**Product: one-handed quick bar clamp that also spreads**

**Who needs it and why**
- Model makers, crafters and repairers glue small parts with one hand already holding the work.
- They need a small clamp that the other hand can set, tighten and let go. The same tool should also push parts apart.

**What it must do**
- Clamp: open to at least 90 mm.
- Spread: reach at least 170 mm over the pads.
- Reach at least 25 mm in from the edge of the work.
- Press with at least 150 N for a squeeze of no more than 100 N, and keep 150 N on the work when the hand opens.
- Close up by at least 3 mm per full squeeze.
- Let go at full force with no more than 40 N from the thumb of the same hand.
- Change between clamping and spreading with no more than one common hand tool.

**Size and handling**
- No more than 75 g, so that it does not tip light work.
- No more than 20 mm thick, so that clamps can stand side by side.
- No more than 50 mm across the open handles, for small hands.

**Surroundings**
- Indoor workshops, with sanding dust and damp air.
- It must not mark painted or soft wood, and must press evenly on it.

**Business**
- 200,000 a year.
- Factory cost of no more than €3.00, for a shop price near €12.
- Processes and suppliers are open.

## Design

**What one squeeze has to do**

The load path is sized for 155 N at the pads. A full squeeze may reach 201 N (decision 5), so body and end jaw must still be worked out for that. The force acts beside the bar, not along it. With the pad's middle 24 mm from the bar's centreline, the bar sees 155 × 24 = 3,720 N·mm, and more if the work touches only the pad's tip. The hand gives 100 N, and guide friction takes part of it.

**Decisions**

1. **Tilting plates grip a smooth bar.** A screw spindle needs a second hand. A toothed bar with a pawl can be pumped, but it falls back by up to one tooth. I estimate that 0.3 mm of give costs 30 to 40 N, so a 1 mm tooth could cost three times that. A slotted plate slides when square and bites anywhere when tilted.

2. **The drive works one way, and the end jaw changes ends.** The trigger always feeds the bar away from the body's pad. With the jaw on one end of the bar this spreads; with it on the other end it clamps. A second, opposite drive would need at least 15 mm more body. On the same bar that cuts the opening from 100 to about 85 mm, below the target, and it doubles the plates and springs against a €3 cost. One screw and a hole at each end of the bar do the job.

3. **The bar is 180 × 7 × 3 mm.** With 155 N at the pad's tip, 34.5 mm out, bending is 155 × 34.5 / 24.5 = 218 MPa, plus 7 MPa of pull. The 180 N of a full squeeze makes it 262 MPa in all. A 5 mm wide bar would then reach about 509 MPa, past the yield of cold-drawn C45 (about 500 MPa). A 10 mm bar adds 13 g and takes my estimate of 64 g for the whole clamp to 77 g, over the limit.

4. **Thin plates work in pairs.** A plate locks if friction exceeds the distance between its biting edges, measured along the bar, divided by twice the load's offset.
   - Drive: two plates of 1.2 mm. The edges are 1.5 mm apart and the load is 8.7 mm out: 1.5 / 17.4 = 0.09.
   - Brake: two plates of 0.8 mm: 1.2 / 17 = 0.07.
   - One 2.4 mm drive plate would need 0.15. Blackened steel may offer only 0.12.

   The slots are 7.06 mm long, 0.06 mm over the bar, so the drive plates bite after 2.5° and little of the stroke is lost.

5. **A 3.2:1 trigger drives between wide guides.** The trigger's nose is 14.5 mm from its pivot. A hand centred 41 mm from the bar's middle has a lever of about 47 mm, so 100 N gives about 320 N, or 315 N at the plates after the drive spring's 5 N. The guides in the body's front and rear walls are about 33 mm apart. At a friction of 0.25 they leave about 201 N at the pad's middle: 315 − 0.5 × (315 × 8.7 + 201 × 24) / 33. At the pad's tip 180 N is left. A swing of 17° moves the plates 4.3 mm; tilting takes 0.7 mm, so the bar feeds 3.6 mm.

6. **The brake is always on, and the thumb squares it.** A spring keeps the brake plates tilted about their feet. The work's push tilts them harder, while feeding eases them. The release lever's fork straddles their free ends and pushes them square against a ledge. The same spring returns plates and lever, so the lever needs no spring of its own.

7. **Everything lies in the plane of the bar.** Trigger, plates, springs and lever share a frame 10.2 mm thick, closed by a 1.5 mm cover on each side. The covers keep dust out and guide the plates sideways. Body, end jaw, trigger and lever are PA6-GF30. Die-cast zinc is about five times as dense, and the bar alone takes about 29 g of the 75 g. The covers carry no clamping force, so cheaper ABS will do.

8. **The pads start out of parallel.** Guide play alone lets the bar tilt by 0.3 / 33 rad, about 0.5°, and bending adds to it. Each pad's tip therefore leads by 1.5°, so that the faces come parallel under load. One soft TPE pad fits both jaws, from one tool.

**Making 200,000 a year**

- Body: injection moulded, parted in the bar's plane. Two slides form the bar's guides and the lever's room.
- End jaw: moulded the same way, with two slides that meet at the screw to form the socket.
- Trigger: moulded, with one slide for its channel, drawn toward the grip.
- Release lever: moulded flat, without slides.
- Covers: moulded open and shut, with posts or screw wells inside.
- Pad: moulded, with a slide for its slot, which is open at one end.
- Bar: cold-drawn C45, cropped, drilled, hardened where the plates bite and blackened. Its ends stay soft for pressed stops.
- Plates: C45, stamped, slots broached in stacks, hardened and blackened. Stamping suits the cost aim.
- Springs: 0.5 mm wire with closed ends. At full stroke the drive spring is still at least 3.4 mm long, against 2 mm solid.
- Bought: trigger pin 2.5 × 10, grooved lever pin 2 × 8, M2.5 × 10 screw and nut, and three equal 2.2 × 6.5 cover screws.

**Closing it round the bar**

1. Slide the release lever into the body and drive in its pin.
2. Press on the back cover and lay the body open side up.
3. Fit the trigger and its pin, then the plates and both springs.
4. Press on the front cover and drive its two screws from the back.
5. Hold the lever pressed and push the bar through in its feed direction. Try feed, hold and release.
6. Press the two stops into the bar and push on the body's pad.
7. Fit nut, covers, cover screw and pad to the end jaw. Slide it on the bar and fit its screw.

**Check against the brief**

- Clamp opening 90 mm: met, 100 mm.
- Spreading reach 170 mm: met, 193 mm.
- Reach into the work 25 mm: met, 31 mm from the bar's edge to the pad's tip.
- 150 N for a 100 N squeeze: 180 N worked out at the pad's tip; to be tested, as it rests on the guides' friction.
- 150 N kept when the hand opens: to be tested, at risk at the pad's middle and more so at its tip. I estimate 152 to 168 N at the pad's middle, lowest on thin work, so the margin is only 2 N. This sets the place of the trigger's nose, 14.5 mm from its pivot: at 15.2 mm the lowest figure would be 152 × 14.5 / 15.2 = 145 N. The shorter arm costs about 0.2 mm of feed. At the pad's tip the same loss would leave only 180 − (201 − 152) = 131 N. The jaws are springier there and should lose less, but if samples keep under 150 N, the nose must move still nearer its pivot, with more swing to save the feed. Creep while glue sets isn't counted yet.
- Feed 3 mm: met, 3.6 mm. The narrowest bar leaves 3.2 mm, and there the drive plates need a friction of 0.10, so the slots' width must be checked: above 7.08 mm they leave less than 3 mm of feed.
- Release 40 N: to be tested; estimate 32 N at most.
- One hand tool: met, a screwdriver for one screw.
- Mass 75 g: estimate 64 g, to be weighed.
- Thickness 20 mm: met, 16 mm over the pads.
- Open handles 50 mm: met, about 43 mm out to the release lever's tab.
- Even, unmarked pressing, and dust and damp: to be tested.
- Cost €3.00 at 200,000 a year: not costed; quotes for parts, tools and assembly must come before release. One-way drive, stamped plates, ABS covers and the shared pad and screws serve it.

**Weak spots I accept or must test**

- The corners of the drive plates' slots are highly stressed, an estimated 1,100 MPa, and may yield from about 130 N on the trigger. Fatigue from repeated squeezes must be worked out; it may call for corners rounder than 0.5 mm.
- The bar may yield locally where the brake plates bite, possibly below the rated force. The hardened skin should prevent it; samples must show it, or a third brake plate must share the load.
- The lock depends on a close slot and bar width. A narrow bar needs more friction.
- A much harder squeeze may yield the nylon at the corners of the guides. Hard pumping against an end stop will dent it. This stays open: the stops need a broader face.
- A 60 N thumb on the fully pressed lever brings the root of its fork to its limit.
- The pads can be pulled off by hand.

design.py (build123d, millimetres) builds the pieces and their assembly, and ends with product, the parts list, where each made piece names the folder of its shop programs. Its other words: bodies: what moves as one, the first standing still; joins: how the copies of a body hold; joints: a tree, each at 0 in the pose drawn; after: joints that move first; holds_by: the pair that keeps a setting, or hand, or load; stops: copies that meet at the end of a range; followers: pushed along until they touch; springs: their two ends; order: each copy with the way it comes from, and how far; show: about six seconds of the product at work; stands: false if it is held, hung or bolted down; set: formed after fitting; yearly: how many are made in a year; spec: the ratings, loads, sizes and flows of such a product.

FILE: design.py
"""One-handed bar clamp, set up as a spreader; with the end jaw screwed to the bar's other end it clamps 100 mm.
The trigger cocks two drive plates on the bar and feeds it toward +x; two cocked brake plates hold it until the lever squares them."""
from math import acos, atan2, cos, degrees, hypot, radians, sin, tan

from build123d import *


# Bar, cold-drawn flat, h9 across its width
bar_length, bar_width, bar_thick, bar_edge, bar_crop = 180, 7, 3, 0.4, 0.8  # the cropped corners lead it through plates and springs
bar_middle, bar_travel = 7.5, [-36.3, 78.75]  # from the body's pad face as set, and to its stops
hole_d, hole_x = 2.7, 85.5  # clearance for M2.5
stop_x, dimple_d, dimple_depth = 79, 3, 0.6  # pressed into the soft ends once the body is on
stop_d, stop_tip, stop_height = 2.4, 2, 1  # the nib that a dimple raises underneath

# Mouldings; an outline is a list of corners (x, y, radius)
slope, wall, web_half, frame_half, frame_edge, root_radius = 1, 1.8, 1.1, 5.1, 0.5, 0.5
play, guide_play, guide_corner = 0.2, 0.15, 0.7
cover_thick, cover_inset, cover_edge, cover_start = 1.5, 1, 0.8, 6.3
panel_depth, panel_margin, panel_corner = 0.3, 1.4, 0.7
arm_panels = [(-13.3, -9), (-20.8, -16.5), (-28.3, -24)]
post_d, pilot_d, well_boss_d, well_d, well_floor = 4.6, 1.8, 6.8, 4.5, 2.6  # for the cover screws
tapper = {"d": 2.2, "length": 6.5, "head_d": 4.2, "head_height": 1.8}  # thread-forming cover screw
peg_d, peg_length, peg_grip = 2, 2.2, 0.07  # pressed into the frame, at the covers' far ends

# Pad, from its face
pad_thick, pad_half, pad_heel, pad_tip, pad_corner = 5, 8, -13.5, -34.5, 5.5
groove_width, groove_depth, groove_ys = 2.4, 1.1, (-20, -28)
flange_front, flange_back, flange_half, flange_heel, flange_tip, flange_corner = 2.3, 3.8, 6.3, -16, -32.8, 3.8
barb_height, barb_length = 0.5, 2.3
toe_in = 1.5  # each pad's tip leads, so that the faces come parallel under load

# Body, from its pad face
arm_tip, neck = -31.2, flange_back - 0.5
body_outline = [(neck, arm_tip, 0), (18.7, arm_tip, 6), (30, -10.3, 6), (39.2, -9.1, 4), (42, 0, 20), (42.3, 8.8, 2.5),
                (32.4, 8.8, 0), (32.4, 15.2, 2), (7.3, 15.2, 2), (7.5, 3, 40), (12.3, -13.8, 6), (neck, -17.9, 0)]
body_panels = [(9, 12.6), (-5.8, 5.8), *arm_panels]
body_screws, body_pegs = [(11, -24), (18.5, -15)], [(28.6, 12.4), (39.7, 6)]
grip_half, grip_web_half, grip_blend, bead_half, bead_width = 4.5, 1.3, 1, 1.55, 1.5
grip_rim = [(29.5, 8, 0), (40.7, 8, 0), (40.7, 14.7, 1.5), (36.5, 14.7, 1.5), (33.1, 18.5, 7), (39.5, 38.5, 120), (43, 55.8, 1.2),
            (39.2, 58, 0.8), (38.3, 56.2, 0.7), (40.7, 54.8, 0.5), (37.6, 39, 120), (29.5, 13.5, 0)]
grip_front = (20.3, 14.3), (38.9, 56.8)
grip_web = [(28, 12, 0), (31.5, 17, 0), (38.6, 39, 0), (41.7, 55.5, 0), (39.5, 56.4, 0), (20.9, 14, 0)]
recess_outline, recess_floor = [(32.6, 8.5, 0), (35, 8.5, 0), (35, 13.3, 2), (32.6, 18.5, 0.5)], 3.4

# Inside the body. The front and rear walls guide the bar
drive_x, drive_floor, spring_seat, heel_stop, root_x, cup_half = 18.5, -8.3, 28.6, 9.1, 26.1, 4.8
fulcrum_x, square_stop, brake_seat, brake_floor, brake_roof = 32.4, 34, 37.4, -8.7, 8.2
mouth = [(heel_stop, 11, 0), (root_x, 11, 0), (root_x, 19, 0), (heel_stop, 19, 0)]
drive_room = [(0, -35, 0), (spring_seat, -35, 0), (spring_seat, cup_half, 0.3), (root_x, cup_half, 0.5), (root_x, 20, 0), (0, 20, 0),
              (8.6, 10.2, 0), (11, 2, 20), (12.1, -5.5, 5), (12.3, -11, 0), (0, -11, 0)]
arm_web = [(0, -35, 0), (30, -35, 0), (30, drive_floor - 1, 0), (0, drive_floor - 1, 0)]
land_outline = [(11.5, -11, 0), (29, -11, 0), (30, -cup_half, 0), (26.8, -cup_half, 0.5), (root_x, drive_floor, 0.8), (drive_x, drive_floor, 0.2),
                (drive_x, -3.5, 0), (10.5, -3.5, 0)]  # carries the trigger's pin; its edges square the drive plates and centre them and their spring for the bar
beam_outline = [(8.8, 3.5, 0), (18.2, 3.5, 0), (18.2, 10.3, 0.5), (27, 10.3, 0), (27, 15, 0), (23.4, 16, 1), (26.2, 25, 0), (25.1, 25, 0), (21.8, 17.6, 10),
                (13.4, 17.6, 5), (8.4, 14, 0)]  # carries the grip's load to the front guide, inside the trigger
brake_room = [(fulcrum_x + 0.05, brake_floor, 0.1), (square_stop + 0.3, brake_floor, 0.4), (35.3, -cup_half, 0.5), (brake_seat, -cup_half, 0.3),
              (brake_seat, cup_half, 0.3), (square_stop, cup_half, 0.3), (square_stop, brake_roof, 0.3), (29, brake_roof, 0.3)]  # the plates can cock 9 degrees, to the lever's stop
lever_room = [(27.4, 5.7, 2.3), (55, 5.4, 0), (55, 20, 0), (27.4, 14, 2)]

# Trigger
pivot, pivot_d, pivot_length, swing = (15.2, -5.8), 2.5, 10, 17
trigger_half, trigger_round, channel_half = 4.9, 3.8, 1.7
shoulder, trigger_tip, trigger_tip_round = 17.3, 62, 1.5
trigger_front = [(6.5, shoulder), (5, 38), (1.2, trigger_tip)]
trigger_back = [(17.6, shoulder), (13.7, 38), (7, trigger_tip)]
rib_first, rib_pitch, rib_width, rib_height, rib_count, rib_margin = 23.5, 10, 5, 0.35, 4, 1.7
nose_y, nose_r = 8.7, 5  # the cam that bears on the drive plate
trigger_head = [(12.7, -8.8, 2.6), (18.2, -8.8, 2.6), (18.2, 4.3, 10), (18.6, 9.5, nose_r), (17.2, 13, 2.7), (19.8, 15.7, 0.4), (16.6, 19.5, 0),
                (8, 19.5, 0), (7.6, 17.9, 0), (heel_stop + 0.05, 16.5, 3), (heel_stop + 0.05, 9.2, 10), (11.3, 2, 20)]
channel = [(7.4, -11, 0), (24, -11, 0), (24, 60.4, 0), (4, 59.7, 1), (7.3, 38, 10), (7.7, 26.2, 0.5), (15.1, 26, 0.3), (15.3, 24, 0.3),
           (7.7, 23.8, 0.5), (7.6, 16, 0)]  # its cross wall ends the stroke on the grip's bead

# Release lever
lever_pivot, lever_pin_d, lever_pin_length, lever_half = (37.1, 12), 2, 8, 1.8  # the pin lies in both cheeks of the ear, its grooved end in the back one
lever_slack, lever_swing = -2, 11  # its fork straddles the brake plates, so their spring holds and returns it
lever_outline = [(30.3, 4.1, 0.7), (31.5, 7.5, 2.5), (31.1, 9.8, 1), (33.6, 9.2, 0.5), (33.1, 7.3, 2), (33.5, 6.4, 0.4),  # the fork
                 (37, 5.9, 6), (39.2, 6.3, 0.8), (40.4, 14.7, 6), (44.6, 22, 0.8), (42.2, 23.4, 0.8), (37, 15.3, 4),  # its heel shuts the ear against dust
                 (27.5, 12, 2.5)]  # its elbow stops on the roof of its room 14 degrees out, with the plates still in the fork

# Locking plates and their springs. Thin plates in pairs bring the biting edges close together:
# they lock from a friction of 0.09, and of 0.10 on the narrowest bar
plate_width, plate_corner, plate_count = 9.7, 0.8, 2
drive_thick, drive_foot, drive_top = 1.2, -8, 10
brake_thick, brake_foot, brake_top = 0.8, -8.5, 8
slot_length, slot_width, slot_corner = bar_width + 0.06, 3.6, 0.5
drive_bite, brake_bite = (acos(bar_width / hypot(slot_length, t)) - atan2(t, slot_length) for t in (drive_thick, brake_thick))  # radians
stroke = (nose_y - pivot[1]) * sin(radians(swing)) + (pivot[0] - drive_x + nose_r) * (1 - cos(radians(swing)))
feed = stroke - (nose_y - drive_foot) * tan(drive_bite)
drive_spring = {"wire": 0.5, "outer": 9.2, "active_coils": 2, "free_length": 14, "fitted_length": spring_seat - drive_x - plate_count * drive_thick}
brake_spring = {"wire": 0.5, "outer": 9.2, "active_coils": 2, "free_length": 11, "fitted_length": 3.6}

# End jaw, from its screw
jaw_reach = 21
jaw_outline = [(5.5, arm_tip, 5), (jaw_reach - neck, arm_tip, 0), (jaw_reach - neck, -19, 0), (9.6, -14.5, 6.5),
               (13.2, 8.3, 0), (-14.5, 8.3, 3), (-14.4, 0, 20), (-12, -8.6, 5), (-5.2, -10.6, 6)]
jaw_panels = [(-6, 5.6), *arm_panels]
jaw_screws, jaw_pegs, boss_d = [(5, -16)], [(-11.5, 5.5), (9.7, 5.5)], 4
head_hole, sleeve_half, sleeve_top = 5.5, 5.3, 4
nut_af, nut_thick, nut_seat, tip_hole = 5, 2, -2.9, 3.4  # ISO 4032 M2.5, shut in by the back cover
socket_play, socket_draft = 0.1, 0.5
jaw_screw = {"d": 2.5, "length": 10, "head_d": 5, "head_height": 2.1}  # ISO 7045 M2.5x10

UP, DOWN = (Align.CENTER, Align.CENTER, Align.MIN), (Align.CENTER, Align.CENTER, Align.MAX)
toed = Location((0, (pad_heel + pad_tip) / 2), -toe_in) * Location((0, -(pad_heel + pad_tip) / 2))


def outline(corners, inset=0):
    with BuildSketch() as face:
        with BuildLine():
            FilletPolyline(*[c[:2] for c in corners], radius=[c[2] for c in corners], close=True)
        make_face()
        if inset:
            offset(amount=-inset, kind=Kind.INTERSECTION)
    return face.sketch


def drafted(face, height, angle=slope, edge=0):
    """The face raised from z = 0, its sides leaning in by the draft angle and its top edge rounded."""
    with BuildPart() as prism:
        extrude(face, height, dir=(0, 0, 1))
        draft(prism.faces().filter_by(Plane.XY, reverse=True), Plane.XY, angle)
        if edge:
            fillet(prism.edges().group_by(Axis.Z)[-1], edge)
    return prism.part


def bar_blank():
    with BuildPart() as bar:
        with BuildSketch(Plane.YZ):
            RectangleRounded(bar_width, bar_thick, bar_edge)
        extrude(amount=bar_length / 2, both=True)
        with BuildSketch() as plan:
            Rectangle(bar_length, bar_width)
            chamfer(plan.vertices(), bar_crop)
        extrude(amount=bar_thick, both=True, mode=Mode.INTERSECT)
        with GridLocations(2 * hole_x, 0, 2, 1):
            Hole(hole_d / 2)
    return bar.part


def make_bar():
    with BuildPart() as bar:
        add(bar_blank())
        with Locations((0, 0, bar_thick / 2)), GridLocations(2 * stop_x, 0, 2, 1):
            Cylinder(dimple_d / 2, dimple_depth, align=DOWN, mode=Mode.SUBTRACT)
        fillet(bar.edges(Select.LAST).group_by(Axis.Z)[0], root_radius)
        with Locations((0, 0, -bar_thick / 2)), GridLocations(2 * stop_x, 0, 2, 1):
            Cone(stop_tip / 2, stop_d / 2, stop_height, align=DOWN)
    return bar.part


def flange():
    """The plate that a pad slides onto."""
    with BuildPart() as plate:
        with BuildSketch(), Locations((flange_front, flange_tip)):
            Rectangle(flange_back - flange_front, flange_heel - flange_tip, align=Align.MIN)
        extrude(amount=flange_half, both=True, taper=slope / 2)
        fillet(plate.edges().filter_by(Axis.X).group_by(Axis.Y)[1], flange_corner)
    return toed * plate.part


def bar_way(start, end):
    """An opening for the bar through the body."""
    with BuildPart() as way:
        with BuildSketch(Plane.YZ.offset(start)):
            RectangleRounded(bar_width + 2 * guide_play, bar_thick + 2 * play, guide_corner)
        extrude(amount=end - start)
    return way.part


def lever_pocket():
    """The release lever's room between the two cheeks of the ear, open to the rear."""
    with BuildPart() as pocket:
        with BuildSketch(Plane.YZ.offset(root_x)):
            Rectangle(50, 2 * lever_half + play)
        extrude(amount=30, taper=-slope / 2)
        extrude(outline(lever_room), frame_half, both=True, mode=Mode.INTERSECT)
    return pocket.part


def lever_pin_hole():
    """Through the ear's back cheek, and blind in the front one."""
    return Location((*lever_pivot, -grip_half)) * Cylinder(lever_pin_d / 2, lever_pin_length + play, align=UP, mode=Mode.PRIVATE)


def peg_holes(places):
    """Blind hexagonal holes in the frame's front face; a cover's round pegs crush on their flats."""
    with BuildPart() as holes:
        with BuildSketch(Plane.XY.offset(frame_half)), Locations(*places):
            RegularPolygon((peg_d - peg_grip) / 2, 6, major_radius=False)
        extrude(amount=-peg_length - play)
    return holes.part


def make_body():
    with BuildPart() as body:
        add(drafted(outline(body_outline), frame_half, edge=frame_edge))
        add(drafted(outline(grip_rim), grip_half, edge=frame_edge))
        with BuildSketch():  # room for the trigger and the drive, open toward the handles
            add(outline(body_outline, wall))
            add(outline(mouth))
            add(outline(drive_room), mode=Mode.INTERSECT)
        extrude(amount=frame_half, taper=-slope, mode=Mode.SUBTRACT)
        with BuildSketch():  # web of the arm
            add(outline(body_outline, wall / 2))
            add(outline(arm_web), mode=Mode.INTERSECT)
        extrude(amount=web_half, taper=slope)
        extrude(outline(grip_web), grip_web_half, dir=(0, 0, 1), taper=slope)
        fillet(body.edges(Select.NEW).group_by(Axis.Z)[-1].filter_by_position(Axis.Y, shoulder, 50), grip_blend)
        with BuildSketch():  # bead along the grip's front edge
            a, b = grip_front
            Polygon(a, (a[0] + bead_width, a[1] - 0.5), (b[0] + bead_width, b[1] - 0.5), b, align=None)
        extrude(amount=bead_half, taper=slope)
        add([drafted(outline(corners), bead_half) for corners in (land_outline, beam_outline)])
        add(drafted(outline(brake_room), frame_half, -slope), mode=Mode.SUBTRACT)
        with BuildSketch(Plane.XY.offset(recess_floor)):
            add(outline(recess_outline))
        extrude(amount=frame_half, mode=Mode.SUBTRACT)
        add(peg_holes(body_pegs), mode=Mode.SUBTRACT)
        mirror(about=Plane.XY)
        add(flange())
        with Locations(*body_screws):
            Hole((post_d + play) / 2)
        with Locations(pivot):
            Hole((pivot_d + play) / 2)
        add([bar_way(0, 50), lever_pocket(), lever_pin_hole()], mode=Mode.SUBTRACT)
    return body.part


def socket(way):
    """Half of the end jaw's socket, with the groove that lets the bar's stop in from that side."""
    with BuildPart() as half:
        with BuildSketch(Plane.YZ):
            RectangleRounded(bar_width + 2 * socket_play, bar_thick + 2 * socket_play, bar_edge)
        extrude(amount=way * jaw_reach, taper=-socket_draft)
        start = hole_x - stop_x - stop_d / 2 - socket_play  # pushed home, the jaw has its screw hole over the bar's
        with BuildSketch(Plane.YZ.offset(way * start)), Locations((0, -bar_thick / 2)):
            Rectangle(stop_d + 2 * play, 2 * (stop_height + play))
        extrude(amount=way * (jaw_reach - start), taper=-socket_draft)
    return half.part


def make_end_jaw():
    with BuildPart() as jaw:
        add(drafted(outline(jaw_outline), frame_half, edge=frame_edge))
        with BuildSketch(Plane.XY.offset(web_half)):
            add(outline(jaw_outline, wall))
        extrude(amount=frame_half, taper=-slope, mode=Mode.SUBTRACT)
        fillet(jaw.edges().group_by(Axis.Z)[1], root_radius)
        with BuildSketch(), Locations(*jaw_pegs):
            Circle(boss_d / 2)
        extrude(amount=frame_half, taper=slope)
        mirror(about=Plane.XY)
        with BuildSketch() as sleeve:  # round the bar; at the back it also holds the nut
            add(outline(jaw_outline, wall / 2))
            Rectangle(2 * jaw_reach, 2 * sleeve_half, mode=Mode.INTERSECT)
        extrude(amount=sleeve_top, taper=slope)
        extrude(sleeve.sketch, -frame_half, taper=slope)
        with Locations(Location((jaw_reach, 0, 0), (0, 180, 0))):
            add(flange())
        with BuildSketch(Plane.XY.offset(nut_seat)):
            RegularPolygon((nut_af + play) / 2, 6, major_radius=False, rotation=30)
        extrude(amount=-frame_half, mode=Mode.SUBTRACT)
        Hole(hole_d / 2)
        add([peg_holes(jaw_pegs), peg_holes(jaw_pegs).mirror(Plane.XY)], mode=Mode.SUBTRACT)
        with Locations(*jaw_screws):
            Hole((post_d + play) / 2)
        add([socket(1), socket(-1)], mode=Mode.SUBTRACT)
    return jaw.part


def cover(side, corners, pad_x, panels, screws, pegs):
    """A red side panel about the face that lies on the frame. Screws go from wells in the back one (-1) into posts on the front one (1)."""
    with BuildSketch() as plan:
        add(outline(corners, cover_inset))
        with Locations((pad_x, pad_tip)):
            Rectangle(2 * cover_start, 2 * (pad_heel - pad_tip), mode=Mode.SUBTRACT)
    with BuildPart() as panel:
        extrude(plan.sketch, cover_thick, dir=(0, 0, 1), taper=slope)
        fillet(panel.edges().group_by(Axis.Z)[-1], cover_edge)
        with BuildSketch(Plane.XY.offset(cover_thick)):  # shallow steps across the arm
            for low, high in panels:
                with Locations((0, (low + high) / 2)):
                    Rectangle(100, high - low - 2 * panel_corner)
            add(offset(plan.sketch, -panel_margin - panel_corner, kind=Kind.INTERSECTION, mode=Mode.PRIVATE), mode=Mode.INTERSECT)
            offset(amount=panel_corner)
        extrude(amount=-panel_depth, mode=Mode.SUBTRACT)
        with Locations(*pegs):
            Cylinder(peg_d / 2, peg_length, align=DOWN)
        chamfer(panel.edges().group_by(Axis.Z)[0], 0.3)
        with BuildSketch(), Locations(*screws):
            Circle((post_d if side > 0 else well_boss_d) / 2)
        extrude(amount=-frame_half - side * web_half, taper=slope)  # a well stands on the web, and a post passes through the web and seats on the well
        with Locations(*screws):
            Cylinder((pilot_d if side > 0 else tapper["d"] + play) / 2, 2 * frame_half, align=DOWN, mode=Mode.SUBTRACT)
        if side < 0:
            with BuildSketch(Plane.XY.offset(well_floor - frame_half)), Locations(*screws):
                Circle(well_d / 2)
            extrude(amount=frame_half, taper=-slope, mode=Mode.SUBTRACT)
            mirror(about=Plane.XY, mode=Mode.REPLACE)
    return panel.part


def make_front_cover():
    return cover(1, body_outline, 0, body_panels, body_screws, body_pegs)


def make_back_cover():
    return cover(-1, body_outline, 0, body_panels, body_screws, body_pegs)


def jaw_cover(side):
    with BuildPart() as panel:
        add(cover(side, jaw_outline, jaw_reach, jaw_panels, jaw_screws, jaw_pegs))
        Hole((head_hole if side > 0 else tip_hole) / 2)
    return panel.part


def make_jaw_front_cover():
    return jaw_cover(1)


def make_jaw_back_cover():
    return jaw_cover(-1)


def handle(grow=0):
    """The upper half of the trigger's handle, rounded toward the fingers; grown, it is the crest of the ribs."""
    with BuildSketch() as plan:
        with BuildLine():
            front = ThreePointArc(*[(x - grow, y) for x, y in trigger_front])
            back = ThreePointArc(*[(x - rib_margin * bool(grow), y) for x, y in trigger_back])
            Line(front @ 0, back @ 0)
            Line(front @ 1, back @ 1)
        make_face()
    with BuildPart() as half:
        add(drafted(plan.sketch, trigger_half + grow))
        fillet(half.edges().group_by(Axis.Z)[-1].filter_by(GeomType.CIRCLE).sort_by(Axis.X)[0], trigger_round + grow)
        if not grow:
            fillet(half.faces().sort_by(Axis.Y)[-1].edges().filter_by_position(Axis.Z, 1, trigger_half), trigger_tip_round)
            fillet(half.edges().group_by(Axis.Z)[-1].sort_by(Axis.X)[-1], frame_edge)
    return half.part


def trigger_channel():
    """The trigger's hollow, which forks round the bar and closes over the grip's web."""
    with BuildPart() as hollow:
        with BuildSketch(Plane.YZ):
            Rectangle(200, 2 * channel_half)
        extrude(amount=30, taper=-slope / 2)
        extrude(outline(channel), trigger_half, both=True, mode=Mode.INTERSECT)
    return hollow.part


def make_trigger():
    with BuildPart() as trigger:
        with BuildSketch(), Locations(*[(8, rib_first + i * rib_pitch) for i in range(rib_count)]):  # ribs
            Rectangle(30, rib_width, rotation=-3)
        extrude(amount=2 * trigger_half, taper=slope)
        add(handle(rib_height), mode=Mode.INTERSECT)
        add(handle())
        add(drafted(outline(trigger_head), trigger_half))
        mirror(about=Plane.XY)
        add(trigger_channel(), mode=Mode.SUBTRACT)
        with Locations(pivot):
            Hole((pivot_d + play) / 2)
    return trigger.part


def make_release_lever():
    with BuildPart() as lever:
        add(drafted(outline(lever_outline), lever_half, edge=0.3))
        mirror(about=Plane.XY)
        with Locations(lever_pivot):
            Hole((lever_pin_d + play) / 2)
    return lever.part


def pad_slot():
    """The T-slot that takes the flange, open at the pad's heel; a barb snaps in behind the flange."""
    with BuildPart() as slot:
        for front, back, half in ((flange_front, flange_back, flange_half), (flange_back, pad_thick + 1, frame_half)):
            with BuildSketch(Plane.YZ.offset(front)):
                corner = flange_corner - (flange_half - half)
                add(outline([(flange_tip, -half, corner), (0, -half - 0.3, 0), (0, half + 0.3, 0), (flange_tip, half, corner)]))
            extrude(amount=back - front)
        with BuildSketch():  # barb
            Polygon((flange_front, flange_heel + barb_length), (flange_front, flange_heel), (flange_front + barb_height, flange_heel + 0.3), align=None)
        extrude(amount=frame_half / 2, both=True, mode=Mode.SUBTRACT)
    return slot.part


def make_pad():
    with BuildPart() as pad:
        with BuildSketch(Plane.YZ.offset(pad_thick)):
            add(outline([(pad_tip, -pad_half, pad_corner), (pad_heel, -pad_half, 1), (pad_heel, pad_half, 1), (pad_tip, pad_half, pad_corner)]))
        extrude(amount=-pad_thick, taper=slope)
        fillet(pad.edges().group_by(Axis.X)[0], 0.5)
        for plane, places in ((Plane.XY, groove_ys), (Plane.XZ, [0])):  # V-grooves across and along the face
            with BuildSketch(plane), Locations(*[(0, p) for p in places]):
                Polygon((-groove_depth, -groove_width), (groove_depth, 0), (-groove_depth, groove_width), align=None)
            extrude(amount=-pad_tip + 1, both=True, mode=Mode.SUBTRACT)
        add(pad_slot(), mode=Mode.SUBTRACT)
    return pad.part


def plate(thick, foot, top):
    """A locking plate as it lies in the strip, about its slot."""
    with BuildPart() as blank:
        with BuildSketch():
            with Locations((0, foot)):
                RectangleRounded(plate_width, top - foot, plate_corner, align=(Align.CENTER, Align.MIN))
            RectangleRounded(slot_width, slot_length, slot_corner, mode=Mode.SUBTRACT)
        extrude(amount=thick)
    return blank.part


def make_drive_plate():
    return plate(drive_thick, drive_foot, drive_top)


def make_brake_plate():
    return plate(brake_thick, brake_foot, brake_top)


def coil(spring):
    with BuildPart() as tube:
        with BuildSketch():
            Circle(spring["outer"] / 2)
            Circle(spring["outer"] / 2 - spring["wire"], mode=Mode.SUBTRACT)
        extrude(amount=spring["fitted_length"])
    return tube.part


def make_drive_spring():
    return coil(drive_spring)


def make_brake_spring():
    return coil(brake_spring)


def make_pin(d, length):
    with BuildPart() as pin:
        Cylinder(d / 2, length, align=UP)
        chamfer(pin.edges().filter_by(GeomType.CIRCLE), d / 10)
    return pin.part


def make_screw(d, length, head_d, head_height):
    with BuildPart() as screw:
        Cylinder(head_d / 2, head_height, align=UP)
        fillet(screw.edges().sort_by(Axis.Z)[-1], d / 2)
        Cylinder(d / 2, length, align=DOWN)
        with BuildSketch(Plane.XY.offset(head_height)), PolarLocations(0, 2, angular_range=180):
            Rectangle(d, d / 4)
        extrude(amount=-d / 2, mode=Mode.SUBTRACT)
    return screw.part


def make_nut():
    with BuildPart() as nut:
        with BuildSketch():
            RegularPolygon(nut_af / 2, 6, major_radius=False)
            Circle(jaw_screw["d"] / 2, mode=Mode.SUBTRACT)
        extrude(amount=nut_thick)
    return nut.part


# Places: the body's frame, the end jaw's, and the brake plates cocked about their fulcrum
on_body = Location((0, 0, pad_half))
on_jaw = on_body * Location((bar_middle + hole_x, 0, 0))
along_bar = Rotation(0, 90, 0)

fulcrum = (fulcrum_x, brake_foot * cos(brake_bite) - brake_thick / 2 * sin(brake_bite))
cocked = Location(fulcrum, degrees(brake_bite)) * Location((0, -brake_foot, 0))
drive_spring_x = spring_seat - drive_spring["fitted_length"]
brake_spring_x = brake_seat - brake_spring["fitted_length"]

flange_gate = (toed * Location(((flange_front + flange_back) / 2, flange_tip))).position

if __name__ == "__main__":
    pad, cover_screw = make_pad(), Location((0, 0, -well_floor), (180, 0, 0)) * make_screw(**tapper)
    assembly = Compound(children=[
        on_body * make_body(),  # Body-1
        on_body * Location((0, 0, frame_half)) * make_front_cover(),  # Front cover-1
        on_body * Location((0, 0, -frame_half)) * make_back_cover(),  # Back cover-1
        on_body * toed * pad,  # Pad-1
        on_body * make_trigger(),  # Trigger-1
        on_body * Location((*pivot, -pivot_length / 2)) * make_pin(pivot_d, pivot_length),  # Trigger pin-1
        on_body * make_release_lever(),  # Release lever-1
        on_body * Location((*lever_pivot, -grip_half)) * make_pin(lever_pin_d, lever_pin_length),  # Lever pin-1
        *[on_body * Location((drive_x + n * drive_thick, 0, 0)) * along_bar * make_drive_plate() for n in range(plate_count)],  # Drive plate
        on_body * Location((drive_spring_x, 0, 0)) * along_bar * make_drive_spring(),  # Drive spring-1
        *[on_body * Location((n * brake_thick / cos(brake_bite), 0, 0)) * cocked * along_bar * make_brake_plate() for n in range(plate_count)],  # Brake plate
        on_body * Location((brake_spring_x, 0, 0)) * along_bar * make_brake_spring(),  # Brake spring-1
        on_body * Location((bar_middle, 0, 0)) * make_bar(),  # Bar-1
        on_jaw * make_end_jaw(),  # End jaw-1
        on_jaw * Location((0, 0, frame_half)) * make_jaw_front_cover(),  # Jaw front cover-1
        on_jaw * Location((0, 0, -frame_half)) * make_jaw_back_cover(),  # Jaw back cover-1
        on_jaw * Location((jaw_reach, 0, 0), (0, 180, 0)) * toed * pad,  # Pad-2
        on_jaw * Location((0, 0, sleeve_top)) * make_screw(**jaw_screw),  # Jaw screw-1
        on_jaw * Location((0, 0, nut_seat - nut_thick), 30) * make_nut(),  # Jaw nut-1
        *[on_body * Location(place) * cover_screw for place in body_screws],  # Cover screw
        on_jaw * Location(jaw_screws[0]) * cover_screw,  # Cover screw-3
    ])


def at(x, y):
    return [x, y, pad_half]


black, red = "#232325 plastic", "#cf2a30 plastic"
rated, push = 155, 315  # newtons at the pads, and at the drive plate, which also overcomes the guides' friction
product = {
    "name": "One-handed bar clamp and spreader, 100 mm",
    "yearly": 200000,
    "stands": False,
    "pieces": {
        "Body": {"folder": "body", "material": "PA6-GF30", "finish": black},
        "End jaw": {"folder": "end_jaw", "material": "PA6-GF30", "finish": black},
        "Trigger": {"folder": "trigger", "material": "PA6-GF30", "finish": black},
        "Release lever": {"folder": "release_lever", "material": "PA6-GF30", "finish": black},
        "Front cover": {"folder": "front_cover", "material": "ABS", "finish": red},
        "Back cover": {"folder": "back_cover", "material": "ABS", "finish": red},
        "Jaw front cover": {"folder": "jaw_front_cover", "material": "ABS", "finish": red},
        "Jaw back cover": {"folder": "jaw_back_cover", "material": "ABS", "finish": red},
        "Pad": {"folder": "pad", "material": "TPE", "finish": "black rubber"},
        "Bar": {"folder": "bar", "material": "steel C45", "finish": "blackened steel", "set": True},
        "Drive plate": {"folder": "drive_plate", "material": "steel C45", "finish": "blackened steel"},
        "Brake plate": {"folder": "brake_plate", "material": "steel C45", "finish": "blackened steel"},
        "Drive spring": {"folder": "drive_spring", "material": "spring steel", "finish": "steel"},
        "Brake spring": {"folder": "brake_spring", "material": "spring steel", "finish": "steel"},
        "Trigger pin": {"bought": "ISO2338 2.5x10"},
        "Lever pin": {"bought": "grooved pin 2 x 8, half-length taper grooves, steel, ISO 8745", "material": "mild steel", "finish": "blackened steel", "grams": 0.2},
        "Jaw screw": {"bought": "ISO7045 M2.5x10", "finish": "blackened steel"},
        "Cover screw": {"bought": "TAPPING 2.2x6.5", "finish": "blackened steel"},
        "Jaw nut": {"bought": "ISO4032 M2.5"},
    },
    "bodies": {
        "frame": ["Body-1"],
        "bar": ["Bar-1", "End jaw-1", "Jaw front cover-1", "Jaw back cover-1", "Pad-2",
                "Jaw screw-1", "Jaw nut-1", "Cover screw-3"],
        "drive plate": ["Drive plate-1", "Drive plate-2", "Drive spring-1"],  # only the spring's near end goes with the plates
        "trigger": ["Trigger-1"], "brake plate": ["Brake plate-1", "Brake plate-2"], "lever": ["Release lever-1"],
    },
    "joins": [["Pad-1", "Body-1", "snap"], ["Pad-2", "End jaw-1", "snap"], ["Lever pin-1", "Body-1", "press"],
              ["Front cover-1", "Body-1", "press"], ["Back cover-1", "Body-1", "press"],
              ["Jaw front cover-1", "End jaw-1", "press"], ["Jaw back cover-1", "End jaw-1", "press"]],
    "joints": [
        {"name": "squeeze", "type": "hinge", "on": "frame", "moves": "trigger", "at": at(*pivot), "axis": [0, 0, -1], "range": [0, swing]},
        # The drive plates first cock about their feet, then take the bar along by the feed, and slip back alone
        {"name": "drive", "type": "slide", "on": "frame", "moves": "drive plate", "at": at(drive_x, 0), "axis": [1, 0, 0], "range": [0, stroke]},
        {"name": "release", "type": "hinge", "on": "frame", "moves": "lever", "at": at(*lever_pivot), "axis": [0, 0, 1], "range": [lever_slack, lever_swing]},
        {"name": "brake", "type": "hinge", "on": "frame", "moves": "brake plate", "at": at(*fulcrum), "axis": [0, 0, -1], "range": [0, degrees(brake_bite)]},
        # The bar needs the release only to go back. With the end jaw moved to the other hole, it runs from -43.5 (100 mm open) to 57 (shut)
        {"name": "feed", "type": "slide", "on": "frame", "moves": "bar", "at": at(spring_seat, 0), "axis": [1, 0, 0], "range": bar_travel,
         "after": {"release": lever_swing}, "holds_by": ["Brake plate-1", "Bar-1"]},
    ],
    "followers": [{"joint": "drive", "between": ["Drive plate-1", "Trigger-1"], "toward": -1},
                  {"joint": "brake", "between": ["Brake plate-1", "Release lever-1"], "toward": -1}],
    "stops": [{"joint": "squeeze", "at": 0, "between": ["Trigger-1", "Body-1"]}, {"joint": "squeeze", "at": swing, "between": ["Trigger-1", "Body-1"]},
              {"joint": "release", "at": lever_slack, "between": ["Release lever-1", "Brake plate-2"]},
              {"joint": "release", "at": lever_swing, "between": ["Release lever-1", "Brake plate-1"]},  # the plates then lie on the body's ledge
              {"joint": "brake", "at": degrees(brake_bite), "between": ["Brake plate-2", "Body-1"]},
              {"joint": "feed", "at": bar_travel[0], "between": ["End jaw-1", "Body-1"]}, {"joint": "feed", "at": bar_travel[1], "between": ["Bar-1", "Body-1"]}],
    "springs": [{"copy": "Drive spring-1", "from": ["drive plate", at(drive_spring_x, 0)], "to": ["frame", at(spring_seat, 0)]},
                {"copy": "Brake spring-1", "from": ["brake plate", at(brake_spring_x, 0)], "to": ["frame", at(brake_seat, 0)]}],
    "order": [
        {"put": ["Body-1"]},
        {"put": ["Release lever-1"], "path": [[0, 0.4, 0], [20, 0, 0]]},
        {"put": ["Lever pin-1"], "from": [0, 0, -1], "travel": 15},
        {"put": ["Back cover-1"], "from": [0, 0, -1], "travel": 15},  # its pegs hold it from here on
        {"put": ["Trigger-1"], "from": [0, 1, 0], "travel": 75},
        {"put": ["Trigger pin-1"], "from": [0, 0, 1], "travel": 15},
        *[{"put": [f"Drive plate-{n}", f"Brake plate-{n}"], "from": [0, 0, 1], "travel": 15} for n in (1, 2)],
        {"put": ["Drive spring-1", "Brake spring-1"], "from": [0, 0, 1], "travel": 15},
        {"put": ["Front cover-1"], "from": [0, 0, 1], "travel": 15},
        {"put": ["Cover screw-1", "Cover screw-2"], "from": [0, 0, -1], "travel": 15},
        {"put": ["Bar-1"], "from": [-1, 0, 0], "travel": 95},  # with the release lever held pressed, so that the brake plates stand square; then tried, and dimpled
        {"put": ["Pad-1"], "from": [-sin(radians(toe_in)), -cos(radians(toe_in)), 0], "travel": 25},
        {"group": "jaw", "steps": [
            {"put": ["End jaw-1"]},
            {"put": ["Jaw nut-1"], "from": [0, 0, -1], "travel": 10},
            {"put": ["Jaw back cover-1"], "from": [0, 0, -1], "travel": 15},
            {"put": ["Jaw front cover-1"], "from": [0, 0, 1], "travel": 15},
            {"put": ["Cover screw-3"], "from": [0, 0, -1], "travel": 15},
            {"put": ["Pad-2"], "from": [sin(radians(toe_in)), -cos(radians(toe_in)), 0], "travel": 25}]},
        {"put": ["@jaw"], "from": [1, 0, 0], "travel": 30},
        {"put": ["Jaw screw-1"], "from": [0, 0, 1], "travel": 15},
    ],
    "show": [*[step for n in (1, 2, 3) for step in ({"move": {"squeeze": swing, "feed": n * feed}, "seconds": 0.6}, {"move": {"squeeze": 0}, "seconds": 0.4})],
             {"move": {"release": lever_swing}, "seconds": 0.4}, {"move": {"feed": 70}, "seconds": 1}, {"move": {"feed": -30}, "seconds": 1.2},
             {"move": {"feed": 0}, "seconds": 0.5}, {"move": {"release": 0}, "seconds": 0.3}],
    "spec": {"work": [{"drive": "squeeze", "by": "hand", "out": "drive", "travel": stroke, "newtons": push}],
             "loads": [{"on": "Pad-1", "newtons": rated, "way": [1, 0, 0]}, {"on": "Pad-2", "newtons": rated, "way": [-1, 0, 0]},
                       {"joint": "squeeze", "newtons": 100}, {"joint": "release", "newtons": 40}]},
}
